**Kick-off: manual wafer stage for the probe station**

Our station customers measure single wafers by hand. They need a hand-operated 200 mm wafer chuck stage that moves the wafer in X and Y and turns it in theta. We plan 150 a year.

**Use**
- It holds wafers of 50 to 200 mm. Every point of the largest must reach one fixed probing point, at no more than 6 mm per knob turn.
- Theta covers at least ±5°, at no more than 1° per turn.
- For loading, the wafer comes at least 180 mm forward within seconds. It stays there, and at home, without a hand.
- Two calibration substrates, up to 19 x 19 mm, lie beside the wafer within 0.1 mm of its plane.
- Probes press with up to 150 N anywhere on the wafer. Tilt stays below 1.5 mrad per 100 N. Unloaded, the face is level with the travels within 50 µm.
- Low-leakage measurement runs at up to 500 V, with separate force, guard and shield.
- A hand may lean down on a knob's end with 150 N. Forcing a knob against its end stop must not load the bearings. A 20 N tug on tubes or cable must not reach their connections.
- It works in a clean room at 15 to 30 °C, without power.

**Fit**
- Four M6 screws come up through the deck, on 250 x 150 mm. The probing point lies 11 mm right of and 6.5 mm in front of their centre.
- The wafer face lies 236 mm above the deck.
- The deck ends 135 mm in front of the screws' centre. There, 50 mm below its surface is free.
- The station has six vacuum valves, 53 kPa below ambient, for 3.2 x 1.6 mm tube, and a three-lug triaxial socket.
- Tubes and cable are fixed to the right wall, 270 mm right of and 110 mm behind the probing point, 192 mm above the deck.
- Mass is at most 30 kg.

## Design

**What the probes ask of the stack**

The probes stand still and the wafer moves, so their force always falls near the middle of the base but wanders over the upper slide. I size for 200 N, a third above the brief. At the wafer's edge that is 200 N x 100 mm = 20 N m of tilting moment.

Theta has to sit above X and Y. Below them it would turn the slides with the wafer, and the die rows could never be squared to the travels. From the deck up, the order is X, Y, theta, loading motion, chuck.

**Getting the wafer out in seconds**

A longer Y slide could do the loading. It would need 380 mm of travel and guide rails of about 360 mm, and 180 mm at 5 mm a turn is 36 turns for each wafer. A separate carriage that is pulled out by hand takes one movement, so I put one under the chuck with 210 mm of stroke.

One wide ball rail, 42 x 9.5 mm and 290 mm long, runs in a fixed block on the centreline. Stroke, block and end gap need 210 + 74 + 2 = 286 mm. The block sits 54 mm in front of the chuck's axis, so a load at the rear edge would hang 154 mm behind it, or 31 N m on one block. Four roller pairs therefore share the load at home, 79.5 mm in front of and behind the axis. The lower rollers are fixed and carry the side rails; sprung ones press from above. Ramps on the rails lead them in. Out for loading, the ball rail works alone.

A ball detent holds the carriage out. At home, a latch finger goes behind a spring plunger, which presses the carriage on its stop.

**Two slides that stay stiff at the ends**

X and Y use size 3 crossed-roller guides, 275 mm long, with 203 mm of travel. A cage of 34 rollers at 5 mm pitch is 170 mm long and moves half as far as its slide. At the end it reaches 85 + 50.75 = 135.75 mm of the rail's 137.5 mm half-length, so a 270 mm rail would be too short.

The Y rails' centrelines lie 110.5 mm either side of the middle. The chuck's axis is 10 mm left of it, so the wafer's left edge is 110 mm out, just inside the rails.

Each slide has a 12 x 5 lead screw. A 10 mm lead would break the 6 mm limit. An acetal nut with sprung fingers takes out backlash, and its friction holds the setting. An angular-contact pair fixes one end; the other slides in a bronze bush with 0.5 mm free. Even against a rigid frame the steel screw would need only 298 mm x 15 K x 12 x 10⁻⁶ = 0.05 mm.

The end stops are clamped on the screw itself, so a forced knob squeezes nut against stop and puts no thrust on the bearings' balls. At the fixed end the force runs only through their clamped inner rings. The worst knob load is at the long Y knob: 150 N x 89.5 mm on a 6.77 mm stub gives 440 MPa nominal. At the inner end of the lock nut's thread, with the same core, the lever is 96.5 mm and the stress 475 MPa. Tempered 42CrMo4 bears 650 MPa.

**Theta from a tangent screw**

A 1/4-28 screw advances 0.907 mm a turn. On a 62.5 mm arm that is 0.83° a turn; on a 50 mm arm it would be 1.04°, over the limit. A stroke of ±6.24 mm gives ±5.7°. An extension spring takes up the play.

The 236 mm face height leaves 101.5 mm between theta plate and support plate. I use it to set two 7006 bearings 64 mm apart: 20 N m / 0.064 m = 310 N each. Side by side, 13 mm apart, they would carry up to 1,540 N.

**A chuck in three electrical layers**

The gold-plated top is force, the disc below it guard, and the plate under that shield. Top and guard stand 1.5 mm apart on nine lapped alumina washers.

The same gap distributes vacuum. Ducts drilled in the top would run up to 95 mm from the rim to reach the innermost holes. Instead, O-rings divide the gap into four rooms, feeding 35 holes on circles of 10, 70, 130 and 180 mm. The third circle lies 4 mm inside the flat of a 150 mm wafer. Four valves serve these zones and two serve the calibration chucks.

Three screws level the shield by ±0.5 mm against disc springs on a 240 mm circle. A 200 N load at the edge beside one puts 178 N on it, plus about 10 N of chuck weight. The springs press with at least 220 N, so the joint stays closed.

**Leading tubes and cable through three motions**

Six tubes and the cable are bonded into one flat row on two spring-steel bands. The inner band follows theta and loading; the outer one follows X and Y. The outer strip is 0.2 mm thick. At R68 it sees 195,000 x 0.2 / 136 = 287 MPa, or 630 MPa at a tie hole, of the 850 MPa it endures. Each band end clamps the row, and a comb under the shield holds zone tubes and cable before their fittings.

**Making 150 a year**

The slide plates, blocks and nut brackets are milled from 6061-T6. Castings would need patterns, and their rail seats would still have to be milled. The large slide plates are roughed and stress-relieved before their seats are finished. That asks for raised seats with relieved ground between them.

The screw and pedestal covers are laser-cut and folded 5052 sheet, which needs constant thickness and bend radii. Knobs, theta post and PEEK insulators are turned. Side rails, latch cam and out dog are 420 stainless, hardened where rollers or balls run. Guides, bearings, lead screws, damper, plungers, seals, fittings and plug are bought.

**Building from the deck up**

1. Fit the X guides and X drive to the base.
2. Lower on the middle plate, which already carries the Y drive. Preload the guides and join the nut bracket.
3. Fit Y guides and top plate the same way.
4. Build the theta pedestal on its plate and bolt it on. Add harness bracket, screw covers and knobs.
5. Fit support plate, rail beam, pedestal cover, side rails, carriage plate and latch.
6. Wire and pipe the chuck on the bench, face down; set it on its springs and level it.
7. Fit harness arm, post and bands, then the wall anchor.

**Check against the brief**

- X and Y reach: met, 203 mm for a 200 mm wafer, if it is laid within 1.5 mm of the chuck's centre; 5 mm a turn.
- Theta: met, ±5.7° and 0.83° a turn.
- Loading: met, 210 mm in one pull. The holding forces of detent and latch are to be tested.
- Wafer grip: to be tested on every size. The 35 holes of 0.6 mm alone pull 35 x 0.283 mm² x 0.053 N/mm² = 0.5 N, about a 200 mm wafer's own weight.
- Calibration faces: level by nominal sizes; the 0.1 mm is to be tested.
- Tilt: estimated at 0.3 mrad per 100 N, to be tested. At 200 N this tilt lowers the loaded edge by about 60 µm. I accept that rather than thicken the plates.
- Level within 50 µm: to be tested after adjustment.
- 500 V: missed, as nothing yet keeps a hand off the live chuck. The insulation itself is to be tested. The smallest planned air gap is 1 mm; at the washers of the top's screws, play can reduce it to 0.7 mm. These gaps don't protect the operator, who loads wafers onto the bare force layer. Before release the chuck needs a hood with a switch that cuts the instrument's output as soon as it is opened; until that cut-off is fitted and tested, no voltage goes on the chuck. Its shape has to be worked out on the station, round the probes, the slides' travels and the carriage's 210 mm pull, and so has the switch's connection to the instrument. The model still lacks this hood and its switch.
- Knob load: the screw bears 475 of 650 MPa; its bearing pair sees up to 150 N x 104 mm = 15.6 N m, which must be worked out against its static rating before release, and then tested. Forced end stops: met, as the thrust closes within each screw and passes no ball.
- 20 N tug: to be tested at the clamps.
- Temperature: screw expansion met; the whole stage is to be tested at 15 and 30 °C.
- Clean room: particles to be tested. The sliding parts lie below the wafer.
- Power: met, none is used.
- Fit: met. The face is at 236 mm, the X housing hangs 42 mm below the deck surface, and mid-travel lies on the probing point.
- Services: the wall position suits the outer band, but the loop has still to be tested over the full X and Y travel. The anchor must be fixed before the slides are run.
- Mass: estimated at 24 kg, to be weighed.

Three more points remain. The inner band's tie holes are estimated at 830 of 850 MPa with the carriage out, and at home the drawn R38 bend gives 2.2 x 195,000 x 0.17 / 76 = 960 MPa at one of them. Before release the band needs a thinner strip or a wider loop, and then a life test. Around the narrow post the cable lies on R14, just under its usual 15 mm. That stays open: the post must be widened, or the cable's maker must allow R14. Hub and bearing spacer are matched, and must be replaced as a pair.

design.py (build123d, millimetres) builds the pieces and their assembly, and ends with product, the parts list, where each made piece names the folder of its shop programs. Its other words: bodies: what moves as one, the first standing still; joins: how the copies of a body hold; joints: a tree, each at 0 in the pose drawn; holds_by: the pair that keeps a setting, or hand, or load; stops: copies that meet at the end of a range; loops: pins that close a linkage; couples: gears, screws, belts and cables; followers: pushed along until they touch; springs: their two ends; order: each copy with the way it comes from, and how far; show: about six seconds of the product at work; stands: false if it is held, hung or bolted down; mounted: what a wall, door or bench holds; along: threaded on before the wire is fixed; part_of: the larger machine; carries: the load of its use; yearly: how many are made in a year; spec: the ratings, loads, sizes and flows of such a product; drives: what moves each axis; tools: tool points with their payload; unit: two parts of one bought reducer or screw; harnesses: wires and cables with their ends, holds and runs, cut to length. Part 1 of 5:

FILE: design.py
"""Manual 200 mm wafer chuck stage of a probe station: X, Y, theta and a roll-out carriage."""
from math import cos, degrees, radians, sin, sqrt, tan

from build123d import *


# ---- Travels, and where each axis stands from its middle
TRAVEL, LEAD = 203, 5
X_POSE, Y_POSE = 6, -63
THETA_SWING, THETA_POSE = 5.7, 5.7
ROLL_OUT = 210
LATCH_SWING = 32

# ---- Levels
BASE_Z, X_RAIL_Z, MIDDLE_Z, Y_RAIL_Z, TOP_Z = 42, 52, 60, 66.5, 69.5
THETA_PLATE_Z, PEDESTAL_Z, HUB_Z, ARM_Z = 83.5, 93.5, 105, 112.5
SUPPORT_Z, DECK_Z, BEAM_Z, CARRIAGE_Z = 195, 203, 219, 229.5
SHIELD_Z, GUARD_Z, CHUCK_Z, FACE_Z = 244.5, 253, 266, 278

# ---- Fits: the gap over a relieved face, interference, the play of a running or glued fit, and the chamfer that leads into a seat
RELIEF, PRESS, SLIP, LEAD_IN = 0.5, 0.01, 0.03, 0.5
DOWEL_D, DOWEL_L, DOWEL_TIGHT = 3, 10, 2.98  # ISO 2338 m6
# A piece that sits on two dowels has a round hole for the first and a slot for the second
DOWEL_DEPTH, DOWEL_SLOT_W, DOWEL_FLOAT = DOWEL_L / 2 + 0.5, DOWEL_D + SLIP, 1

# ---- Crossed-roller guides, size 3
RAIL_L, RAIL_W, RAIL_H, PAIR_W = 275, 8.3, 8, 18
RAIL_PITCH, RAIL_HOLE, RAIL_GRIP = 25, 3.5, 2
RAIL_HOLES = [RAIL_PITCH * i for i in range(-5, 6)]
ROLLER_D, ROLLER_PITCH, ROLLERS = 3, 5, 34
X_SHOULDER, Y_SHOULDER = 106, 101.5

# ---- Slide plates
BASE_X0, BASE_X1, BASE_Y0, BASE_Y1, X_GUIDE_Y = -176, 122, 8, 278, 145
BASE_L, CORNER_BREAK = BASE_X1 - BASE_X0, 0.5
MOUNT_HOLES = [((BASE_X0 + BASE_X1) / 2 + x, X_GUIDE_Y + y) for x in (-125, 125) for y in (-75, 75)]
MIDDLE_X0, MIDDLE_X1, MIDDLE_EAR_X, MIDDLE_L = -152, 128, -178, 300
MIDDLE_EDGE_T, MIDDLE_T, MIDDLE_LIP, FRONT_LIP_W, PRELOAD_LIP_W, EAR_R = 6, 11, 5, 5, 7, 6.5
REAR_HOLES_X, REAR_HOLES_Z = (-93, -31, 31, 93), 5
TOP_W, TOP_L, TOP_T, TOP_CHAMFER = 255, 277, THETA_PLATE_Z - TOP_Z, 1
TOP_PIN_HOLES = [(x, y) for x in (101, 119) for y in (-111, 111)]
X_RAIL_INSET = 1.5
X_INNER_MID = BASE_X1 - X_RAIL_INSET - RAIL_L / 2
X_OUTER_MID = X_INNER_MID + X_POSE
X_INNER_SCREWS = [(X_INNER_MID + u, X_GUIDE_Y + s * (X_SHOULDER + RAIL_HOLE)) for s in (-1, 1) for u in RAIL_HOLES]
X_OUTER_SCREWS = [(X_OUTER_MID + u, X_GUIDE_Y + s * (X_SHOULDER + PAIR_W - RAIL_HOLE))
                  for s in (-1, 1) for u in RAIL_HOLES if u != RAIL_HOLES[1]]  # the second hole lies under a Y rail
Y_INNER_SCREWS = [(s * (Y_SHOULDER + RAIL_HOLE), TOP_L / 2 + u) for s in (-1, 1) for u in RAIL_HOLES]
Y_OUTER_SCREWS = [(s * (Y_SHOULDER + PAIR_W - RAIL_HOLE), u) for s in (-1, 1) for u in RAIL_HOLES]
X_PRELOAD = [(X_OUTER_MID + u, X_GUIDE_Y + X_SHOULDER + PAIR_W, -2.2) for u in RAIL_HOLES[::2]]
Y_PRELOAD = [(-Y_SHOULDER - PAIR_W, RAIL_HOLES[i], 2.8) for i in (0, 2, 4, 7, 9)]

# ---- X and Y drives: z along the screw from the knob's end, x away from the slides, y up
X_SCREW_Y, X_SCREW_Z, Y_SCREW_X, Y_SCREW_Z = -33, 30, -176, 94
SCREW_D, TAIL_D, STUB_L, FLAT_DEPTH, FLAT_L = 12, 6, 28, 0.5, 6
LOCK_THREAD_L, LOCK_NUT_T, LOCK_PITCH = 5.5, 4, 1
STUB_D, STUB_FILLET = 6.8, 0.5  # as thick as the lock nuts pass over; 150 N on the long knob's end is 440 MPa of 650
FLOAT_BEARING = (STUB_D, 19, 8)  # a bronze bush
FLOAT_SHOULDER_GAP = FLOAT_BEARING[2] + RELIEF + STUB_FILLET
FIXED_BEARING = (8, 22, 7)  # 708, a preloaded pair back to back
FIXED_SHOULDER_D, FIXED_SHOULDER_T, FLOAT_SHOULDER_D = 18, 2, 16.5
FIXED_SEATS = (FIXED_SHOULDER_T, FIXED_SHOULDER_T + FIXED_BEARING[2])
RETAINER_Z, RETAINER_L, RETAINER_W, RETAINER_T = FIXED_SEATS[1] + FIXED_BEARING[2], 38, 23.5, 3
RETAINER_FLOOR = RETAINER_Z - 0.6  # the rings stand proud of it, even a matched pair that is 0.5 under its width
RETAINER_SCREWS = [(x, y) for x in (-12.5, 12.5) for y in (-7, 7)]  # at 0.25 N m they nip the rings with 1.6 kN
BLOCK_T, Y_REAR_T, COVER_T = 20, 15, 1.2
X_COVER_BACK, X_COVER_FRONT, X_COVER_TOP, X_COVER_BOTTOM, X_COVER_LIP = X_SCREW_Y, 30, 29.5, -30, 5
Y_COVER_IN, Y_COVER_OUT, Y_COVER_TOP, Y_COVER_BOTTOM, Y_COVER_SKIRT = -33.5, 33, 32, -30, -15
COVER_SCREWS = (-22, 22)
BLOCK_CORNER, X_BLOCK_STEP, Y_TOE_L, Y_TOE_H = 1.5, 4, 2, 7
Y_NOTCH_DEPTH, Y_NOTCH_ENDS, Y_SPARE_HOLES = 10, (-21, 19.5), [(15, 12), (26.5, 12)]
NUT_D, NUT_L, NUT_FLANGE_D, NUT_FLANGE_T, NUT_CIRCLE = 22, 33, 36, 5, 29
NUT_PILOT_L, NUT_SLEEVE_D, NUT_SLIT, NUT_PLAY = 10, 15.5, 2, 0.06
NUT_FLARE_Z, NUT_FLARE, NUT_CONE_L = 28, 1 / 5, 3
NUT_SPRING, NUT_SPRING_L = (1.4, 20, 3), 15  # wire, diameter and turns; 28 long when free, it presses with 22 N
# The end stops turn with the screw: a knob forced with 3 N m presses 490 N on them, and none on bearings or blocks
STOP_D, STOP_T, STOP_L, BUFFER_BORE, BUFFER_T = 20, 2, 6, 11.5, 3
NUT_START = RETAINER_Z + STOP_L + BUFFER_T + NUT_FLANGE_T
STOP_FACES = (RETAINER_Z + STOP_L, NUT_START + TRAVEL + NUT_L + BUFFER_T)
LOCK_NUTS = (-LOCK_NUT_T, STOP_FACES[1] + STOP_L)
BRACKET_OUT, BRACKET_TOP, X_PAD_W, X_KEY_ROOM, Y_FLANGE_END = 24, 22, 7, 6, 6
X_BRACKET_L, Y_BRACKET_L = 35, 42
X_NUT_AT, Y_NUT_AT = NUT_START + TRAVEL / 2 - X_POSE, NUT_START + TRAVEL / 2 + Y_POSE
X_BRACKET_Y, X_BRACKET_GRIP, X_BRACKET_SCREWS, X_BRACKET_PINS = 4, 15, (10, X_BRACKET_L - 10), (4, X_BRACKET_L - 4)
X_BRACKET_DOWELS = [(BASE_X1 - X_NUT_AT - u, X_BRACKET_Y) for u in X_BRACKET_PINS]  # the first carries the thrust
Y_BRACKET_Z, Y_BRACKET_GRIP, Y_BRACKET_SCREWS = 79, 8, (-5, Y_BRACKET_L + 5)
X_BLOCK_Z, X_BLOCK_GRIP, X_BLOCK_SCREWS = 47, 30, (5, BLOCK_T - 5)
X_BLOCK_HOLES = [x for u in X_BLOCK_SCREWS for x in (BASE_X0 + u, BASE_X1 - u)]
X_BLOCK_DOWELS = [(x, BASE_Y0, X_BLOCK_Z) for x in (BASE_X0 + BLOCK_T / 2, BASE_X1 - BLOCK_T / 2)]
Y_BLOCK_SCREWS = (-171, -159)
Y_BLOCK_HOLES = [(x, y) for x in Y_BLOCK_SCREWS for y in (BLOCK_T / 2, MIDDLE_L - Y_REAR_T / 2)]
KNOB_D, BARREL_D, KNURL_L, X_KNOB_L, Y_KNOB_L, KNOB_GAP, KNOB_SET = 38, 35, 38, 59, 94, 1, 11
KNOB_GROOVES, GROOVE_W, GROOVE_DEPTH, KNOB_CHAMFER, KNURL_CHAMFER = (4.5, 9), 1.8, 0.7, 1, 0.5
KNOB_BORE_L, KNOB_RECESS_D, KNOB_RECESS_L, SET_THREAD_R, SET_L = STUB_L + 2, 18, 6, 11, 12
LABEL_W, LABEL_H, LABEL_X = 76, 43, 59

# ---- Pedestal: x and y from the theta axis
AXIS_X = -10
THETA_X0, THETA_X1, THETA_Y0, THETA_Y1 = -102, 107.5, -76, TOP_L / 2
THETA_PLATE_T, THETA_CORNER = PEDESTAL_Z - THETA_PLATE_Z, 5
THETA_PLATE_SCREWS = [(x, y) for x in (THETA_X0 + THETA_CORNER, THETA_X1 - THETA_CORNER)
                      for y in (THETA_Y0 + THETA_CORNER, THETA_Y1 - THETA_CORNER)]
THETA_PLATE_DOWELS = [(-70, -62), (80, 100)]
HOOD_X0, HOOD_X1, HOOD_Y0, HOOD_Y1, HOOD_H, HOOD_T, HOOD_SLOT = -104, 99.5, -75, 133, 65, 1, 81
WINDOW_X0, WINDOW_X1, WINDOW_H = 7.5, 87.5, 33.5
HOOD_RELIEF, HOOD_SEAM = 2.5 * HOOD_T, 0.2
STANDOFFS, HOOD_SPARE_HOLES = [(-88, -54), (88, -54)], [(-88, 118.5), (88, 118.5)]
HUB_D, HUB_CIRCLE, HUB_PILOT = 73, 64, 1
HUB_BEARING, HUB_BEARINGS_Z, HUB_BORE = (30, 55, 13), (106, 170), 49  # 7006, a preloaded pair back to back
POST_FOOT_D, POST_FOOT_T, POST_CIRCLE, POST_PILOT_D, POST_PILOT_L, POST_SHOULDER_D = 60, 9.5, 48, 20, 4, 36
POST_PITCH, POST_THREAD_L, POST_RELIEF_D, POST_RELIEF_W, POST_WAIST_D = 1.5, 8, 27.7, 3, 29  # M30 x 1.5
ARM_R, ARM_RING_D, ARM_T, ARM_W, ARM_CLAMP_X, ARM_SLIT, PIN_D = 62.5, 100, 9, 18, -56, 2, 6
ARM_ENDS, FORK_ROOT = (-63, 72), 56.5
THETA_SCREW_Z, THETA_THREAD, THETA_LEAD = 105, 6.35, 25.4 / 28  # 1/4-28 UNF
THETA_BUSH = (8, 11, 12)  # ISO 2795; 150 N on the knob's end is 700 N on the front one, or 7 MPa of the 20 that it bears
THETA_BEARING = (8, 16, 5)  # thrust bearing F8-16M; 100 N across the rolled-out carriage is 520 N of its 5 kN
THETA_NUT_W, THETA_NUT_H, THETA_NUT_L = 12, 13, 16
THETA_STROKE, THETA_NUT_Y = ARM_R * tan(radians(THETA_SWING)), ARM_R * tan(radians(THETA_POSE))
DRIVE_X0, DRIVE_X1, DRIVE_T, DRIVE_H = 8, 79, 20, 27
DRIVE_SCREWS, DRIVE_DOWELS = [(16, -64), (38, -64), (74, 23)], [(74, 10), (27, -64)]  # the first dowel takes the screw's thrust
TROUGH_WALL, TROUGH_ENDS, TROUGH_RIM = 5.5, (-21, 29), THETA_SCREW_Z - PEDESTAL_Z + THETA_NUT_H / 2
COLLAR_D, COLLAR_T, SHANK_HOLE_D = 12, 3, 8.5
# The bronze nut stops on the screw's own shoulder and stop nut, so that a forced knob doesn't load the bearings
THETA_STOPS = [THETA_Y0 + s * (THETA_STROKE + THETA_NUT_L / 2) for s in (-1, 1)]
STOP_NUT, STOP_STUD_L, THETA_RELIEFS_D, THETA_RELIEF_W = (5, 8, 4.7), 6, (3.9, 5), 1.5
FLANGE_D, FLANGE_T, FLANGE_CIRCLE = 32, 9, 24
SPIGOT_D, SPIGOT_L, THRUST_ROOM_D, DRIVE_BORE_L, DRIVE_BOSS_L = 18, 36, 16.5, 48, 52
THETA_SEATS = (-SPIGOT_L, FLANGE_T - THETA_BEARING[2])
THETA_BUSHES_Z = (THETA_SEATS[0] + LEAD_IN, THETA_SEATS[1] - LEAD_IN - THETA_BUSH[2])
THETA_SPACER_Z = THETA_SEATS[0] - THETA_BEARING[2] - FIXED_SHOULDER_T
THETA_LOCK_END = THETA_SPACER_Z + 1.5  # the lock nut's thread runs out inside the spacer
THETA_KNOB_D, THETA_BARREL_D, THETA_NECK_D, THETA_KNOB_L, THETA_KNURL_L, THETA_SET = 35, 28, 16, 86, 18, 46.5
THETA_KNOB_Z, THETA_NECK_L, THETA_BARREL_CHAMFER = FLANGE_T + RELIEF, 9.5, 2
THETA_SET_L, THETA_RECESS = 8, (COLLAR_D + RELIEF, COLLAR_T - RELIEF)
THETA_SPRING = (1.2, 10, 31.5)  # wire, diameter and turns; it takes up the drive's play with 0.85 to 1.2 N m
SPRING_Z, SPRING_R, SPRING_L, POST_NECK_D = 127.5, 44, 80, 3

# ---- Support plate and roll-out guides
SUPPORT_W, SUPPORT_L, SUPPORT_T = 146, 198, DECK_Z - SUPPORT_Z
OUTRIGGER_X, OUTRIGGER_Y, OUTRIGGER_W, OUTRIGGER_L, OUTRIGGER_H = 84.5, 86.5, 14, 41, 26
HEEL_L, HEEL_W, HEEL_H = 10, 8.5, 11.5
HEEL_Y = HEEL_L / 2 - OUTRIGGER_L
OUTRIGGER_SCREW, OUTRIGGER_DOWEL, OUTRIGGER_SEAT_L = (HEEL_Y, 4.5), (-22, 5), 24
ROLLER_BEARING, ROLLER_Y, ROLLER_SHIM = (4, 11, 4), -7, 1.5  # 694
ROCKER_W, ROCKER_Z, ROCKER_PIVOT_Y = 9, 15.5, -20
PIVOT_D, PIVOT_L, PIVOT_THREAD_L, ROCKER_FLOAT = 5, 10, 4, 0.1  # the shoulder is sunk in the block; float on either side
ROCKER_DROP = degrees(RELIEF / -ROCKER_PIVOT_Y)  # off the rail, a rocker's nose sinks onto its block
ROCKER_SPRING = (0.8, 6, 6)  # wire, diameter and turns; 15 long when free, it presses the roller on with 30 N
ROCKER_SPRING_Z, ROCKER_SPRING_L, ROCKER_POCKET_D = HEEL_H - 1, 10, 6.5
SIDE_RAIL_X, SIDE_RAIL_L, SIDE_RAIL_Z, WEB_T, WEB_DROP, TREAD_W, TREAD_T = 69, 192, 205.5, 7, 1, 10.5, 4
SIDE_RAIL_H = CARRIAGE_Z - SIDE_RAIL_Z
SIDE_RAIL_SCREWS, TREAD_RAMP_L, TREAD_RAMP_H = (-70, 0, 70), 6, 0.6
ROLLERS_Z = (SIDE_RAIL_Z - SUPPORT_Z - ROLLER_BEARING[1] / 2, SIDE_RAIL_Z - SUPPORT_Z + TREAD_T + ROLLER_BEARING[1] / 2)
WIDE_W, WIDE_H, WIDE_L, WIDE_SINK, WIDE_RELIEF_W = 42, 9.5, 290, 4.5, 16  # wide miniature ball guide, size 42
WIDE_SCREWS = [(x, 186.5 - 40 * i) for i in range(7) for x in (-11.5, 11.5)]
RUNNER_W, RUNNER_H, RUNNER_L = 60, 12, 74
WIPER_T, WIPER_INSET, WIPER_SCREWS = 7, 0.3, [(x, 2.8) for x in (-24, 24)]
RUNNER_END = RUNNER_L / 2 - WIPER_T
WIPER_THREAD_L, OIL_HOLES, OIL_HOLE_D = 4, [(x, 9) for x in (-26, 26)], 1.2
RUNNER_SCREWS = [(x, y) for x in (-22.5, 22.5) for y in (-17.5, 17.5)]
FRONT_Y, BEAM_Y1, BEAM_W, BEAM_T = -94, 201, 60, CARRIAGE_Z - BEAM_Z
RUNNER_GAP = 3  # from the wiper to the latch plate when the home dog lies on its stop
RUNNER_Y = FRONT_Y + RUNNER_GAP + RUNNER_L / 2
BEAM_SCREWS = [(x, y) for x in (-22, 22) for y in (-70, 70)]
BEAM_SPARE_HOLES, SPARE_HOLE_D, BEAM_CORNER = [(17, 184.5), (6, 189)], 3, 16
DAMPER_X, DAMPER_Z, DAMPER_L, DAMPER_BLOCK_L, DAMPER_PITCH = 42, 222.5, 70, 24, 1
DAMPER_NUT = (8, 11, 3)  # its corners clear the carriage plate however it comes to stand
DAMPER_ROD_D, DAMPER_ROD_L, DAMPER_STROKE = 2.5, 14, 6
DAMPER_BLOCK_EDGE = [(33, 0), (48, 0), (48, 10, 5.5), (51.5, 13), (51.5, 25.5), (33, 25.5)]
DAMPER_BLOCK_SCREWS = [(40.5, -88), (40.5, -76)]
OUT_DOG_Y, OUT_DOG_W, OUT_DOG_SCREWS = 176, 15.5, (183, 194)
# A ball plunger drops into a notch under the out dog and holds the carriage out for loading with 15 N
DETENT_X, DETENT_L, DETENT_GAP, DOG_RAMP_L, DOG_RAMP_H = 38, 25, 0.3, 6, 1.5
DOG_NOTCH_Y, DOG_NOTCH_DEPTH, DOG_NOTCH_ANGLE = 12.5, 1, 120
DETENT_AT = (DETENT_X, OUT_DOG_Y + DOG_NOTCH_Y - ROLL_OUT)
HOME_X0, HOME_X1, HOME_Y, HOME_H, HOME_SCREWS = 50, 64.5, 74, 15, [(57.5, 80), (57.5, 93)]
HOME_DOG_W, HOME_DOG_L, HOME_DOG_H, HOME_DOG_SCREWS = 11.5, 26, 19.5, [(58.5, 53), (58.5, 69)]
HOME_DOWELS, HOME_DOG_DOWELS = [(57.5, 86.5)], [(58.5, 61)]  # they keep the home position under the carriage's knocks

# ---- Latch
LATCH_X, LATCH_Z, LATCH_SHAFT_D, LATCH_HUB_D, LATCH_HUB_L = -5, 221, 6, 9.5, 12
LATCH_PLATE_W, LATCH_PLATE_H, LATCH_PLATE_T, LATCH_PLATE_SCREWS = 64, 24, 8, [(-25, 223), (15, 223)]
CAM_T, CAM_GAP, FINGER_X0, FINGER_X1, FINGER_L = 6, 0.6, 11.5, 17, 26
CAM_R, CAM_TOP, CAM_HEEL, FINGER_ROOT_R = 9, 11, -14.5, 2
CAM_EDGE = [(-3.5, CAM_HEEL), (FINGER_X0, CAM_HEEL, FINGER_ROOT_R), (FINGER_X0, -FINGER_L), (FINGER_X1, -FINGER_L, 1),
            (FINGER_X1, -6, 10), (10, CAM_TOP, 10), (-CAM_R, CAM_TOP, CAM_R), (-CAM_R, -4, 6)]
CAM_Y = FRONT_Y - LATCH_PLATE_T - CAM_GAP - CAM_T
CAM_LEAD_IN = 3  # on the finger's back: the keeper pushes a lever open that was left up to 7 degrees off its pin
CAM_SLOT_R, CAM_SLOT_START, CAM_SLOT_W, CAM_SLOT_DEPTH = 9, 25, 4, 3.8  # the third pin ends the shutting stroke in it
CAM_SLOT_ARC = LATCH_SWING - degrees((CAM_SLOT_W - DOWEL_D) / 2 / CAM_SLOT_R)
LATCH_PINS = [(FINGER_X1 + 1.5, -9), (21, 9), (CAM_SLOT_R * cos(radians(CAM_SLOT_START)), CAM_SLOT_R * sin(radians(CAM_SLOT_START)))]
LATCH_WASHER = (6.4, 12, 0.3, CAM_GAP + 0.2)  # bore, diameter, thickness, height; 1.1 when free, it presses with 35 N
LEVER_D, LEVER_L, LEVER_LEAN, LEVER_OUT = 5, 32, 9, 8
KEEPER_X0, KEEPER_X1, KEEPER_Y, KEEPER_Z, KEEPER_H = -36, 6, -126, 192, 13.5
KEEPER_SCREWS, PLUNGER_X, PLUNGER_SINK_D, KEEPER_GAP = (-28.5, -15), -2, 9.5, 1.6
PLUNGER_L, BALL_D, BALL_STROKE, BALL_PRESS = 16, 4.5, 1.5, 0.4
RAMP_H, RAMP_ANGLE, RAMP_END = 0.5, 12, CAM_HEEL - FINGER_ROOT_R  # 8 N on the lever shuts it
CLIP_ROOM_D, CLIP_ROOM_DEPTH, CLIP_GROOVE_D, CLIP_GROOVE_W = 12, 2, 5, 0.75  # E-clip DIN 6799 5
LEVER_SPIGOT_L = 8.5
CAM_PIN_D, CAM_PIN_L, CAM_PIN_FREE = 2.5, 16, (1.8, 2.8)  # ISO 8752; bore and diameter before it is driven in

# ---- Chuck
PLATE_T = 6.5
SHIELD_TOP = SHIELD_Z + PLATE_T
CARRIAGE_SIDE = [(112, FRONT_Y, 20), (112, 8, 8), (101.5, 22, 8), (101.5, 97, 12), (60, 97, 8), (34, 126, 6)]
SHIELD_SIDE = [(115, -38, 10), (106, -18, 10), (106, 103, 8), (60, 103, 4), (38, 128, 2)]
SHIELD_FRONT = [(-115, -104, 6), (-58, -104, 3), (-53, -110, 3), (115, -110, 22)]
SHIELD_SPARE_HOLES = [(-107, -48), (-107, -40.5), (-88, -97), (-73, -97), (-64, -92), (-47, -100), (56, 95), (100.5, 95.5)]
BUSH_BORE, BUSH_D, BUSH_FLANGE_D, SPACER_D, INSULATOR_T, BUSH_PLAY = 4.2, 6, 10, 12, 1.5, 0.1
BUSH_L, SHIELD_BUSH_L, BUSH_ROOM_D = 5.2, PLATE_T + 0.8, BUSH_FLANGE_D + 1
LEVEL_CIRCLE, LEVEL_GAP = 240, SHIELD_Z - INSULATOR_T - CARRIAGE_Z - PLATE_T
# Over the levelling range each stack presses with 220 to 285 N; the full probe load at the wafer's edge asks 190 N of it
LEVEL_SPRING = (7.2, 14, 0.5, 11)  # bore, diameter, thickness and number of the discs
LEVEL_RANGE, LEVEL_POST_D, LEVEL_HEAD_D, LEVEL_HEAD_T, LEVEL_THREAD_L = 0.5, 7, 9, 2, 10
LEVEL_SEAT_D, LEVEL_SEAT_L, LEVEL_SEAT_FLANGE_D = 9, 5, 16
# Bush and seat slide into each other and keep screw, post and springs 2.5 or more from the shield along any surface
LEVEL_BUSH_BORE, LEVEL_BUSH_L, LEVEL_BUSH_FLANGE_D = 5.2, 4, 12
LEVEL_POST_L = SHIELD_TOP - LEVEL_BUSH_L - LEVEL_RANGE - CARRIAGE_Z - LEVEL_HEAD_T
CHUCK_D, DISC_T, GUARD_T = 200, FACE_Z - CHUCK_Z, 11.5  # wafer chuck 200
CHUCK_GAP = CHUCK_Z - GUARD_Z - GUARD_T  # it parts force from guard for 500 V, and no chip that passes a vacuum hole is half as thick
# Circle and number of the vacuum holes; the third circle lies 4 inside the flat of a 150 wafer
ZONES = [(10, 3), (70, 8), (130, 12), (180, 12)]
# The seals are of silicone, squeezed by a fifth. The top stands on nine lapped washers, six of them between the two longest seals:
# seals of up to 60 Shore A bend its face by 0.002, with or without the vacuum
SEAL_BORES, SEAL_CORD, SEAL_GROOVE_W, SEAL_GROOVE_DEPTH = (20, 90, 140, 188), 3, 3.8, 0.9
CHUCK_CIRCLES, CHUCK_START, CHUCK_SINK, CHUCK_THREAD_L = [(168, 6), (48, 3)], 45, 7, 8
SCREW_SEAL_BORE = 10  # each of the top's screws crosses its zone inside a seal of its own, which centres its washer
GUARD_CIRCLE, GUARD_COVER_D, GUARD_COVER_T, ELBOW_HOLE_D = 176, 198, 0.5, 10
PORTS = [(r * cos(radians(125)), r * sin(radians(125))) for r in (7, 35, 65, 88)]
ELBOW_DROP, ELBOW_ROOM, BARB_ROOM, PASSAGE_D, FACE_HOLE_D, FACE_HOLE_L = 12.5, 5.5, 11, 2, 0.6, 2.5
RIM_HOLES = (90, 229, 233, 270)  # degrees round the guard
AUX_AT, AUX_W, AUX_CUT, AUX_H, AUX_DUCT, AUX_DUCT_Z = 63, 31, 20, 26, 25.5, 16
AUX_SCREWS, AUX_DUCT_D, AUX_HOLE_D, AUX_HOLE_PITCH = [(10, 19), (19, 10)], 2.5, 1.5, 7
AUX_FACE_HOLES = [(AUX_DUCT, AUX_DUCT), (AUX_DUCT - AUX_HOLE_PITCH, AUX_DUCT), (AUX_DUCT, AUX_DUCT - AUX_HOLE_PITCH)]
FENCE_W, FENCE_T, FENCE_AT, FENCE_SCREW_Z = 20, 2.5, 14, 20.5
CLIPS, TWIN_CLIP, CLIP_REACH, CLIP_FLOOR = [(101, -33, 70), (103, 52, 270)], (22, 125, 0), 7.5, 1
LUG_T, LUG_REACH, LUG_RISE, LUG_BORE, LEAD_D = 0.5, 10, 1.3, 3.2, 1.2
FORCE_LUG_AT, GUARD_LUG_AT, SHIELD_LUG_AT = (44, 40), (38, 51), (14, 68)
LUG_TURNS = (165, 190, 190)  # each barrel points at its lead
# The force lug lies in a pocket of the guard, shut by the guard's cover, and sees nothing but guard
LUG_POCKET, LUG_POCKET_DEPTH, COAX_HOLE_AT, COAX_HOLE_D = (6, 50, 34.5, 56.5, 6.5), 4.5, (9, 45.5), 16
SHIELD_HOLE_AT = (COAX_HOLE_AT[0] - 3, COAX_HOLE_AT[1])  # the cable rises through shield and cover at a slant
SLEEVE_D, SLEEVE_L, SLEEVE_ROOM_D = 6, 9.5, 8
BARB_Z, ELBOW_FLATS, BARB_HEX_T = GUARD_Z - ELBOW_DROP, 7, 2  # each tube is pushed on up to its fitting's hexagon
COMB_Y, COMB_W, COMB_H, COMB_SINK, COMB_SLOTS = 92, 10, 6.5, 4, [-50 + 8 * i for i in range(5)]
COMB_SCREWS = [(x, COMB_Y) for x in (COMB_SLOTS[0] - 7, COMB_SLOTS[-1] + 7)]
# The cable's outer screen ends in a heat-shrink boot that lies against the comb, its inner one inside the guard's pocket
BOOT_L = 10
OUTER_BOOT_AT = (COMB_SLOTS[-1], COMB_Y - (COMB_W + BOOT_L) / 2, BARB_Z)
INNER_BOOT_AT = (20, COAX_HOLE_AT[1], GUARD_Z + LUG_POCKET_DEPTH / 2)

# ---- Harness
STAY_X0, STAY_X1, STAY_Y0, STAY_Y1, STAY_T, STAY_Z, STAY_WING_H, STAY_NECK = -82, 94.5, 112, 137.5, 3, 96, 35, 77
STAY_SCREWS = [(x, 119.5) for x in (-68, -25, 25, 87)]
STAY_HOLES = [(-45, 22.5), (-53, 22.5), (-63, 26), (-63, 19.5)]
INSULATOR_ENDS = (-76, 96)
SHELF_Y, SHELF_Z, SHELF_SCREWS = 213.5, 173.5, [(30.5, 205.5), (-23, 205.5)]
BAR_X1, BAR_W, BAR_T = 41, 26, 9
MAST_X, MAST_Y, MAST_T, MAST_W, MAST_SCREWS = -77, 192.5, 6.5, 29.5, (6, 20)
BAND_W, BAND_HOLE, INNER_BAND_Z, OUTER_BAND_Z = 33, 13.5, 251.5, 233.5
# Hard-rolled strip endures 850 MPa, and a tie's hole raises the stress 2.2 times. At its holes the inner band bears 830 MPa with the
# carriage out; the outer band bears 770 as it hangs, and 630 at most over the X and Y travels once it is anchored
INNER_T, OUTER_T = 0.17, 0.2
GUIDE_X0, GUIDE_X1, GUIDE_Y0, GUIDE_Y1, GUIDE_T, GUIDE_LEG, GUIDE_R = -30, 22, 138, 166, 9, 7.5, 20
GUIDE_Z, GUIDE_HOLE, GUIDE_HOLE_D = INNER_BAND_Z - BAND_W / 2, (152.5, 22.5), 4
FOOT_Y, FOOT_W, FOOT_T, FOOT_NECK_W, FOOT_SCREWS = SHIELD_SIDE[-1][1], 78, 5, 50, (-33.5, 33.5)
FOOT_Z, GUIDE_SCREWS = SHIELD_Z + PLATE_T / 2, (-12, 12)
TUBE_D, TUBE_BORE = 3.2, 1.6  # polyurethane tube 1/8 x 1/16 inch
AUX_TUBES, ZONE_TUBES = ("purple", "orange"), ("yellow", "red", "blue", "green")
CABLE_D, COAX_D = 3, 1.9  # the triaxial cable over its outer jacket; over its inner one
# On the bands tubes and cable are bonded into one flat row, the cable in its middle, so that all bend alike
ROW_W = len(AUX_TUBES + ZONE_TUBES) * TUBE_D + CABLE_D
# A band's end squeezes the row into its notch; clips and comb nip what they hold, and the comb's lips keep it in
NIP, COMB_LIP = 0.1, 0.15
NOTCH_DEPTH, CLIP_BORE, TWIN_BORE = CABLE_D - NIP, TUBE_D - NIP, len(AUX_TUBES) * TUBE_D - NIP
COMB_BORES = [*[CLIP_BORE] * len(ZONE_TUBES), CABLE_D - NIP]
ANCHOR_L, ANCHOR_TOP, ANCHOR_BOTTOM, ANCHOR_T, ANCHOR_Y, CLAMP_BOTTOM = 130, 31, -31, 3, -4, -28
ANCHOR_SCREWS, ANCHOR_SINK, ANCHOR_HOLES, ANCHOR_HOLE_D = [(-13, 8.5), (-13, -21.5)], 3.5, [(38.5, 27), (107, 27)], 2.5
ANCHOR_BACK, ANCHOR_NECK, ANCHOR_WINDOW = -17, 20, (-10.5, 25, -16, 15)  # the window's y on the flange, its x, its bottom and top
ANCHOR_EDGE = [(ANCHOR_L, ANCHOR_BOTTOM, 1), (ANCHOR_L, ANCHOR_TOP - 3, 1), (100, ANCHOR_TOP), (24, ANCHOR_TOP),
               (24, 24, 1.9), (20, 24, 1.9), (20, ANCHOR_TOP + 1, 1), (13, ANCHOR_TOP + 1, 3), (9, ANCHOR_NECK, 3)]
STRIP_X0, STRIP_X1, STRIP_W, STRIP_T, STRIP_SCREWS, STRIP_HOLES = 52, 181, 10, 3, (62, 107), (137.5, 155, 176)
# A band's legs: a straight length, then a bend's radius (positive to the left), its angle and the slant of its line.
OUTER_LEGS, OUTER_TAIL = [(20, 57, 36, -26), (14, -166, 29, 6), (14, -89, 58, -3), (14, -55, 55, 10),
                          (12, -79, 61, -2), (9, -128, 14, 27)], 121
INNER_TAIL, INNER_SPARE_HOLE, PLUG_AT = 12, 4.5, (-72, 153, 164)
PLUG_KNURL = (14.7, 24)  # circle and number of the flutes
OUTER_TIES, INNER_TIES = (96, 190, 288, 386, 484), (34, 89, 144, 200, 260, 314, 359)
TIE_W, TIE_T, TIE_SPAN, TIE_BULGE, TIE_CORNER = 2.4, 0.9, 25.4, 4.5, 3.5
TIE_REACH, ROW_FLOAT = 4.2, 0.9  # the ties don't squeeze the row, which floats this far off its band
INNER_ROOT, INNER_CREST = 26, 215
POST_TIES, CARRIAGE_TIES = [s for s in INNER_TIES if s < INNER_CREST], [s for s in INNER_TIES if s > INNER_CREST]
# A run is its free length, then the places that the fitter leads it through. From the anchor to the tubes' tips and to the plug:
TAIL_L, TAIL_TIP, PLUG_RUN = 139, (135, -1, -12), (158, (12, -11, -6))
# Round the post, and from there to the tube guide: the row is led wide of the inner band, and springs back onto it
POST_LOOP_L, INNER_RUN = 86, (394.5, (27, -10), (63, 70), (86, 100), (123, 60), (138, -3), (78, -17))
# On the chuck, from the tube guide by way of the clips to the auxiliary chucks
PAIR_RUN, PURPLE_RUN, ORANGE_RUNS = (100, (-44, 149, 256), (-5, 135, 257)), (60,), [(130, (92, 106, 255)), (86,), (36.5,)]
# From the tube guide to the comb and on to each elbow, the outermost first
ZONE_RUNS = [[(94, (-56, 145, 246)), (16,)], [(93, (-52.5, 145, 244.5)), (36,)],
             [(93, (-49, 145, 243)), (62,)], [(94, (-45.5, 145, 241.5)), (87,)]]
# The cable from the tube guide to the comb and from boot to boot, and the leads of force, guard and shield
CABLE_RUN, COAX_RUN = (99, (-47, 144, 244), (-37, 120, BARB_Z)), (68, (-12, 50, 240), (*SHIELD_HOLE_AT, 245))
LEAD_LENGTHS = (15, 9.5, 31)

# ---- Screws: coarse pitch, clearance hole, counterbore; head diameter, height and socket
PITCH = {2: 0.4, 2.5: 0.45, 3: 0.5, 4: 0.7, 5: 0.8, 6: 1, 8: 1.25}
CLEARANCE = {2: 2.2, 2.5: 2.9, 3: 3.4, 4: 4.5, 5: 5.5}
COUNTERBORE = {3: 6, 4: 8, 5: 9.5}
M3_SINK, M4_SINK, M5_SINK = 3.2, 4.2, 5.5
M4_WASHER, M4_LOCK_WASHER = (4.3, 9, 0.8), (4.1, 7.6, 0.9)  # ISO 7089 and DIN 127
CAP_HEAD = {3: (5.5, 3, 2.5), 4: (7, 4, 3), 5: (8.5, 5, 4)}
BUTTON_HEAD = {2: (3.5, 1.1, 1.3), 2.5: (4.7, 1.4, 1.5), 3: (5.7, 1.65, 2), 4: (7.6, 2.2, 2.5), 5: (9.5, 2.75, 3)}

# ---- Frames of the modules
X, Y, Z = Vector(1, 0, 0), Vector(0, 1, 0), Vector(0, 0, 1)
CUT, ORIGIN = Mode.SUBTRACT, [(0, 0, 0)]
X_DRIVE = Plane((BASE_X1, X_SCREW_Y, X_SCREW_Z), x_dir=-Y, z_dir=-X).location
Y_DRIVE = Plane((Y_SCREW_X, 0, Y_SCREW_Z), x_dir=-X, z_dir=Y).location
TOP = Pos(0, TOP_L / 2 + Y_POSE)
PEDESTAL = TOP * Pos(AXIS_X, 0)
ROTOR = PEDESTAL * Rot(0, 0, THETA_POSE)
THETA_DRIVE = PEDESTAL * Plane((ARM_R, THETA_Y0, THETA_SCREW_Z), x_dir=Z, z_dir=-Y).location
LATCH = ROTOR * Plane((LATCH_X, CAM_Y, LATCH_Z), x_dir=X, z_dir=-Y).location
OUTER_BAND = PEDESTAL * Pos(MAST_X, MAST_Y + MAST_W + OUTER_T / 2, OUTER_BAND_Z)
INNER_BAND = PEDESTAL * Pos(MAST_X, MAST_Y - INNER_T / 2, INNER_BAND_Z)
INNER_BAND_END = ROTOR * Pos(GUIDE_X0, GUIDE_Y1 + INNER_T / 2, INNER_BAND_Z) * Rot(0, 0, 180)


# ======== Features
def on(z, places):
    return [(x, y, z) for x, y in places]


def circle(d, n, start=0):
    return [(d / 2 * cos(radians(start + 360 * i / n)), d / 2 * sin(radians(start + 360 * i / n))) for i in range(n)]


def oblong(u0, u1, v0, v1, r=0):
    return [(u0, v0, r), (u1, v0, r), (u1, v1, r), (u0, v1, r)]


def both_sides(half):
    return [*half, *[(-u, *rest) for u, *rest in reversed(half)]]


def outline(corners):
    """A sketch through corners (u, v) or (u, v, radius)."""
    face = Face(Wire.make_polygon([c[:2] for c in corners]))
    for u, v, *r in corners:
        if r and r[0]:
            face = face.fillet_2d(r[0], [min(face.vertices(), key=lambda p: abs(p.X - u) + abs(p.Y - v))])
    return face


def prism(corners, start, end, way=Z, mode=Mode.ADD):
    """Extrudes a sketch of (x, y) along Z, of (x, z) along Y or of (y, z) along X."""
    plane = Plane.XY if way == Z else Plane.XZ if way == Y else Plane.YZ
    extrude(Pos(way * start) * (plane * outline(corners)), end - start, dir=way, mode=mode)


def turned(profile, mode=Mode.ADD):
    """Revolves a sketch of (radius, z) about Z."""
    revolve(Plane.XZ * outline(profile), Axis.Z, mode=mode)


def slab(x0, x1, y0, y1, z0, z1, mode=Mode.ADD):
    prism(oblong(x0, x1, y0, y1), z0, z1, mode=mode)


def hexagon(flats, z0, z1, mode=Mode.ADD):
    prism(circle(2 * flats / sqrt(3), 6), z0, z1, mode=mode)


def rods(places, way, d, length, mode=Mode.ADD):
    with Locations(*[Plane(tuple(p), z_dir=way) for p in places]):
        Cylinder(d / 2, length, align=(Align.CENTER, Align.CENTER, Align.MIN), mode=mode)


def drill(places, way, d, depth):
    rods(places, way, d, depth, CUT)


def clear(places, way, size, depth, sink=0):
    """Clearance holes for a screw size, counterbored by sink."""
    drill(places, way, CLEARANCE[size], depth)
    if sink:
        drill(places, way, COUNTERBORE[size], sink)


def tap(places, way, size, depth, through=False):
    """Tapped holes; a blind one is drilled three pitches deeper."""
    drill(places, way, size, depth)
    if not through:
        drill(places, way, size - PITCH[size], depth + 3 * PITCH[size])


def bore(place, way, d, depth):
    """A seat with its lead-in."""
    drill([place], way, d, depth)
    with Locations(Plane(tuple(place), z_dir=way)):
        Cone(d / 2 + LEAD_IN, d / 2, LEAD_IN, align=(Align.CENTER, Align.CENTER, Align.MIN), mode=CUT)


def dowel_holes(places, way, d=DOWEL_D):
    """Blind reamed holes; the drill goes deeper than the reamer."""
    drill(places, way, d, DOWEL_DEPTH)
    drill(places, way, DOWEL_D - 0.2, DOWEL_DEPTH + 1)


def dowel_slot(pair, way):
    """A blind slot for the second dowel of a pair. It points at the first, and takes up the scatter of their distance."""
    first, second = map(Vector, pair)
    with BuildSketch(Plane(second, x_dir=first - second, z_dir=way), mode=Mode.PRIVATE) as slot:
        SlotCenterToCenter(DOWEL_FLOAT, DOWEL_SLOT_W)
    extrude(slot.sketch, DOWEL_DEPTH, dir=way, mode=CUT)


def screw_flats(z, d=STUB_D):
    """The two flats that a knob's set screws bear on, on a shaft along Z."""
    with Locations(*[Plane(Z * z + way * (d / 2 - FLAT_DEPTH), x_dir=Z, z_dir=way) for way in (X, Y)]):
        Box(FLAT_L, d, d, align=(Align.CENTER, Align.CENTER, Align.MIN), mode=CUT)


def seats(places, way, sink=0, frame=Location()):
    """Where screws stand that are driven along way."""
    return [frame * Plane(Vector(p) + way * sink, z_dir=-way).location for p in places]


# ======== Standard parts
def make_cap_screw(size, length):
    d, h, socket = CAP_HEAD[size]
    with BuildPart() as screw:
        turned([(0, -length), (0.38 * size, -length), (size / 2, 0.12 * size - length), (size / 2, 0),
                (d / 2, 0), (d / 2, 0.9 * h), (0.45 * d, h), (0, h)])
        hexagon(socket, 0.45 * h, h, CUT)
    return screw.part


def make_button_screw(size, length):
    d, h, socket = BUTTON_HEAD[size]
    with BuildPart() as screw:
        turned([(0, -length), (0.38 * size, -length), (size / 2, 0.12 * size - length), (size / 2, 0),
                (d / 2, 0), (d / 2, 0.15 * h), (0.42 * d, 0.6 * h, h), (0.22 * d, h), (0, h)])
        hexagon(socket, 0.4 * h, h, CUT)
    return screw.part

def make_set_screw(size, length):
    with BuildPart() as screw:
        turned([(0, -length), (0.38 * size, -length), (size / 2, 0.12 * size - length), (size / 2, 0), (0, 0)])
        hexagon(size / 2, -0.39 * length, 0, CUT)
    return screw.part


def make_ring(bore, d, length):
    """A washer, spacer or sleeve."""
    with BuildPart() as ring:
        turned(oblong(bore / 2, d / 2, 0, length))
    return ring.part


def make_lock_washer():
    bore, d, t = M4_LOCK_WASHER
    with BuildPart() as washer:
        turned(oblong(bore / 2, d / 2, 0, t))
        slab(0, d, -0.3, 0.3, 0, t, CUT)
    return washer.part


def make_curved_washer(bore, d, t, height):
    rise = height - t
    r = (d * d / 4 + rise * rise) / (2 * rise)
    with BuildPart() as washer:
        rods([(0, -d, rise - r)], Y, 2 * (r + t), 2 * d)
        drill([(0, -d, rise - r)], Y, 2 * r, 2 * d)
        turned(oblong(bore / 2, d / 2, -t, height + t), Mode.INTERSECT)
    return washer.part


def coils(wire, d, start, end, turns):
    """Round wire wound about Z, d across the outside."""
    path = Edge.make_helix((end - start) / turns, end - start, (d - wire) / 2, (0, 0, start))
    sweep(Face(Wire.make_circle(wire / 2, Plane(path @ 0, z_dir=path % 0))), path, is_frenet=True)


def make_coil_spring(wire, d, turns, length):
    with BuildPart() as spring:
        coils(wire, d, 0.55 * wire, length - 0.55 * wire, turns)
        for z in (0, length - 0.7 * wire):  # closed and ground ends
            turned(oblong(d / 2 - 1.05 * wire, d / 2 + 0.05 * wire, z, z + 0.7 * wire))
    return spring.part


def make_levelling_spring():
    """Disc springs, stacked rim to rim and bore to bore."""
    bore, d, t, discs = LEVEL_SPRING
    pitch = LEVEL_GAP / discs
    with BuildPart() as stack:
        for i in range(discs):
            low, high = (bore / 2, d / 2)[::-1 if i % 2 else 1]
            land, z0, z1 = 0.1 * (high - low), i * pitch, (i + 1) * pitch
            turned([(low, z0), (low + land, z0), (high, z1 - t), (high, z1), (high - land, z1), (low, z0 + t)])
    return stack.part


def make_dowel(d, length):
    with BuildPart() as dowel:
        rods(ORIGIN, Z, d, length)
        chamfer(dowel.edges().filter_by(GeomType.CIRCLE), 0.1 * d)
    return dowel.part


def make_nut(size, flats, height):
    bevel, corner = flats / 16, 0.58 * flats
    with BuildPart() as nut:
        turned([(size / 2, 0), (flats / 2, 0), (corner, bevel), (corner, height - bevel), (flats / 2, height), (size / 2, height)])
        hexagon(flats, 0, height, Mode.INTERSECT)
    return nut.part


def make_inner_ring(bore, d, width):
    return make_ring(bore, bore + 0.32 * (d - bore), width)


def make_outer_ring(bore, d, width):
    r = (bore + 0.32 * (d - bore)) / 2 + 0.05
    with BuildPart() as ring:
        turned([(r, 0.3), (0.42 * d, 0.3), (0.42 * d, 0), (d / 2, 0),
                (d / 2, width), (0.42 * d, width), (0.42 * d, width - 0.3), (r, width - 0.3)])
    return ring.part


def make_thrust_outer(bore, d, height):
    """The ring of a thrust ball bearing that lies on the housing."""
    return make_ring(bore + 0.2, d, 0.3 * height)


def make_thrust_inner(bore, d, height):
    """The ring that sits on the shaft, with the balls and their cage under it."""
    with BuildPart() as ring:
        turned(oblong(bore / 2 + 0.5, d / 2 - 0.5, 0.3 * height, 0.7 * height))
        turned(oblong(bore / 2, d / 2 - 0.1, 0.7 * height, height))
    return ring.part


def make_seal(bore):
    with BuildPart() as seal:
        Torus((bore + SEAL_CORD) / 2, SEAL_CORD / 2)
    return seal.part


# ======== Slides
def make_guide_rail():
    apex, mid = PAIR_W / 2 - ROLLER_D / sqrt(2), RAIL_H / 2
    with BuildPart() as rail:
        prism([(0, 0), (RAIL_W, 0), (RAIL_W, mid - RAIL_W + apex), (apex, mid), (RAIL_W, mid + RAIL_W - apex),
               (RAIL_W, RAIL_H), (0, RAIL_H)], -RAIL_L / 2, RAIL_L / 2, X)
        holes = [(u, RAIL_HOLE, RAIL_H) for u in RAIL_HOLES]
        tap(holes, -Z, 4, RAIL_H, through=True)
        drill(holes, -Z, COUNTERBORE[3], M3_SINK)
        for s in (-1, 1):
            tap([(s * RAIL_L / 2, RAIL_W / 2, mid)], X * -s, 3, 6)
    return rail.part


def make_roller_cage():
    half = ROLLERS * ROLLER_PITCH / 2
    with BuildPart() as cage:
        slab(-half, half, -0.25, 0.25, -3.5, 3.5)
        with Locations(*[Pos((i + 0.5) * ROLLER_PITCH - half, 0) * Rot(45 * (-1) ** i, 0, 0) for i in range(ROLLERS)]):
            Cylinder(ROLLER_D / 2 - 0.01, ROLLER_D - 0.2)
    return cage.part


def make_end_screw():
    with BuildPart() as screw:
        turned([(0, -5), (1.5, -5), (1.5, 0), (3.8, 0), (3.8, 2, 0.4), (0, 2)])
        prism([(-4, -2.8), (4, 1.9), (4, 2.8), (-4, -1.9)], 1.1, 2, mode=CUT)
    return screw.part


def make_base_plate():
    seat = X_RAIL_Z - BASE_Z
    with BuildPart() as plate:
        prism(oblong(BASE_X0, BASE_X1, BASE_Y0, BASE_Y1, CORNER_BREAK), 0, seat - RELIEF)
        # Seats and shoulders of the X rails
        for half, top in ((X_SHOULDER + RAIL_W, seat), (X_SHOULDER, seat + RAIL_H - RELIEF)):
            slab(BASE_X0, BASE_X1, X_GUIDE_Y - half, X_GUIDE_Y + half, 0, top)
        tap(on(seat, X_INNER_SCREWS), -Z, 3, 7)
        tap([(x, BASE_Y0, X_BLOCK_Z - BASE_Z) for x in X_BLOCK_HOLES], Y, 4, 12)
        dowel_holes([(x, y, z - BASE_Z) for x, y, z in X_BLOCK_DOWELS], Y, DOWEL_TIGHT)
        tap(on(0, MOUNT_HOLES), Z, 6, 11)
    return plate.part


def make_middle_plate():
    seat, rear, back = Y_RAIL_Z - MIDDLE_Z, MIDDLE_L - Y_REAR_T, X_SHOULDER + PAIR_W
    with BuildPart() as plate:
        prism([*oblong(MIDDLE_EAR_X, MIDDLE_X1, 0, MIDDLE_L, CORNER_BREAK), (MIDDLE_EAR_X, rear, CORNER_BREAK),
               (MIDDLE_X0, rear, EAR_R), (MIDDLE_X0, BLOCK_T, EAR_R), (MIDDLE_EAR_X, BLOCK_T, CORNER_BREAK)], -MIDDLE_LIP, MIDDLE_EDGE_T)
        # Seats and shoulders of the Y rails
        slab(-Y_SHOULDER - RAIL_W, Y_SHOULDER + RAIL_W, 0, MIDDLE_L, 0, seat)
        slab(-Y_SHOULDER, Y_SHOULDER, 0, MIDDLE_L, 0, MIDDLE_T)
        # The X rails lie between a shoulder in front and the preload lip behind
        for y0, y1 in ((0, X_GUIDE_Y - back - FRONT_LIP_W), (X_GUIDE_Y - back, X_GUIDE_Y + back),
                       (X_GUIDE_Y + back + PRELOAD_LIP_W, MIDDLE_L)):
            slab(MIDDLE_EAR_X, MIDDLE_X1, y0, y1, -MIDDLE_LIP, 0, CUT)
        slab(MIDDLE_X0, MIDDLE_X1, X_GUIDE_Y - back + PAIR_W / 2, X_GUIDE_Y + back - PAIR_W / 2, 0, RELIEF, CUT)
        tap(X_PRELOAD, Y, 3, PRELOAD_LIP_W, through=True)
        clear(on(MIDDLE_T, X_OUTER_SCREWS), -Z, 4, MIDDLE_T, MIDDLE_T - RAIL_GRIP)
        tap(on(seat, Y_INNER_SCREWS), -Z, 3, seat, through=True)
        clear(on(0, Y_BLOCK_HOLES), Z, 4, MIDDLE_EDGE_T, MIDDLE_EDGE_T - RAIL_GRIP)
        tap([(BASE_X1 - X_NUT_AT - u, X_BRACKET_Y, 0) for u in X_BRACKET_SCREWS], Z, 3, 6.5)
        dowel_holes(on(0, X_BRACKET_DOWELS), Z, DOWEL_TIGHT)
        tap([(x, MIDDLE_L, REAR_HOLES_Z) for x in REAR_HOLES_X], -Y, 3, 6)
    return plate.part


def make_top_plate():
    seat, inner = Y_RAIL_Z + RAIL_H - TOP_Z, Y_SHOULDER - RELIEF
    with BuildPart() as plate:
        prism(oblong(-TOP_W / 2, TOP_W / 2, -TOP_L / 2, TOP_L / 2, 1.5), 0, TOP_T)
        chamfer(plate.edges().group_by(Axis.Z)[-1], TOP_CHAMFER)
        prism(both_sides([(Y_SHOULDER + PAIR_W, 0), (Y_SHOULDER + PAIR_W, seat), (Y_SHOULDER + PAIR_W / 2, seat),
                          (Y_SHOULDER + PAIR_W / 2, seat + RELIEF), (inner, seat + RELIEF),
                          (inner, MIDDLE_Z + MIDDLE_T + RELIEF - TOP_Z)]), -TOP_L / 2, TOP_L / 2, Y, CUT)
        clear(on(TOP_T, Y_OUTER_SCREWS), -Z, 4, TOP_T, M4_SINK)
        tap(Y_PRELOAD, -X, 3, TOP_W / 2 - Y_SHOULDER - PAIR_W, through=True)
        tap([(AXIS_X + x, y, TOP_T) for x, y in THETA_PLATE_SCREWS], -Z, 4, TOP_T, through=True)
        tap([(-TOP_W / 2, Y_NUT_AT + u - TOP.position.Y, Y_BRACKET_Z - TOP_Z) for u in Y_BRACKET_SCREWS], X, 4, 10)
        drill(on(TOP_T, TOP_PIN_HOLES), -Z, DOWEL_D, 5)
        dowel_holes([(AXIS_X + x, y, TOP_T) for x, y in THETA_PLATE_DOWELS], -Z, DOWEL_TIGHT)
    return plate.part


# ======== X and Y drives
def retainer_edge(play=0):
    u, v = RETAINER_L / 2 + play, RETAINER_W / 2 + play
    return oblong(-u, u, -v, v, 7)


def bearing_pair_seat():
    """One bore takes both bearings; the retainer bears on their outer rings alone, and clamps them on its shoulder."""
    drill(ORIGIN, Z, FIXED_SHOULDER_D, BLOCK_T)
    bore((0, 0, RETAINER_FLOOR), -Z, FIXED_BEARING[1], RETAINER_FLOOR - FIXED_SHOULDER_T)
    prism(retainer_edge(0.25), RETAINER_FLOOR, BLOCK_T, mode=CUT)
    tap(on(RETAINER_FLOOR, RETAINER_SCREWS), -Z, 3, 7.5)


def floating_seat(thick):
    drill(ORIGIN, Z, FLOAT_SHOULDER_D, thick)
    bore((0, 0, thick), -Z, *FLOAT_BEARING[1:])


def x_block_blank():
    back, front, top, bottom = X_SCREW_Y - BASE_Y0, X_COVER_FRONT - COVER_T, X_COVER_TOP - COVER_T, X_COVER_BOTTOM + COVER_T
    prism([(back, bottom + X_BLOCK_STEP), (X_COVER_LIP - X_BLOCK_STEP, bottom + X_BLOCK_STEP, 6.5), (X_COVER_LIP, bottom),
           (front, bottom, BLOCK_CORNER), (front, top, BLOCK_CORNER), (back, top)], 0, BLOCK_T)
    clear([(front, X_BLOCK_Z - X_SCREW_Z, u) for u in X_BLOCK_SCREWS], -X, 4, front - back, front - back - X_BLOCK_GRIP)
    tap([(front, y, BLOCK_T / 2) for y in COVER_SCREWS], -X, 3, 6.5)
    dowel_holes([(back, X_BLOCK_Z - X_SCREW_Z, BLOCK_T / 2)], X)


def make_x_fixed_block():
    with BuildPart() as block:
        x_block_blank()
        bearing_pair_seat()
    return block.part


def make_x_float_block():
    with BuildPart() as block:
        x_block_blank()
        floating_seat(BLOCK_T)
    return block.part


def y_block_blank(thick):
    inner, outer, top = Y_COVER_IN + COVER_T, Y_COVER_OUT - COVER_T, Y_COVER_TOP - COVER_T
    sole, shoulder, toe = MIDDLE_Z + MIDDLE_EDGE_T - Y_SCREW_Z, Y_SCREW_X - MIDDLE_EAR_X, Y_COVER_IN - Y_TOE_L
    prism([(toe, sole), (shoulder, sole), (shoulder, Y_COVER_BOTTOM), (outer, Y_COVER_BOTTOM), (outer, top, BLOCK_CORNER),
           (inner, top, BLOCK_CORNER), (inner, sole + Y_TOE_H), (toe, sole + Y_TOE_H)], 0, thick)
    tap([(Y_SCREW_X - x, sole, thick / 2) for x in Y_BLOCK_SCREWS], Y, 4, 10)
    tap([(outer, y, thick / 2) for y in COVER_SCREWS], -X, 3, 6.5)


def make_y_fixed_block():
    with BuildPart() as block:
        y_block_blank(BLOCK_T)
        bearing_pair_seat()
    return block.part
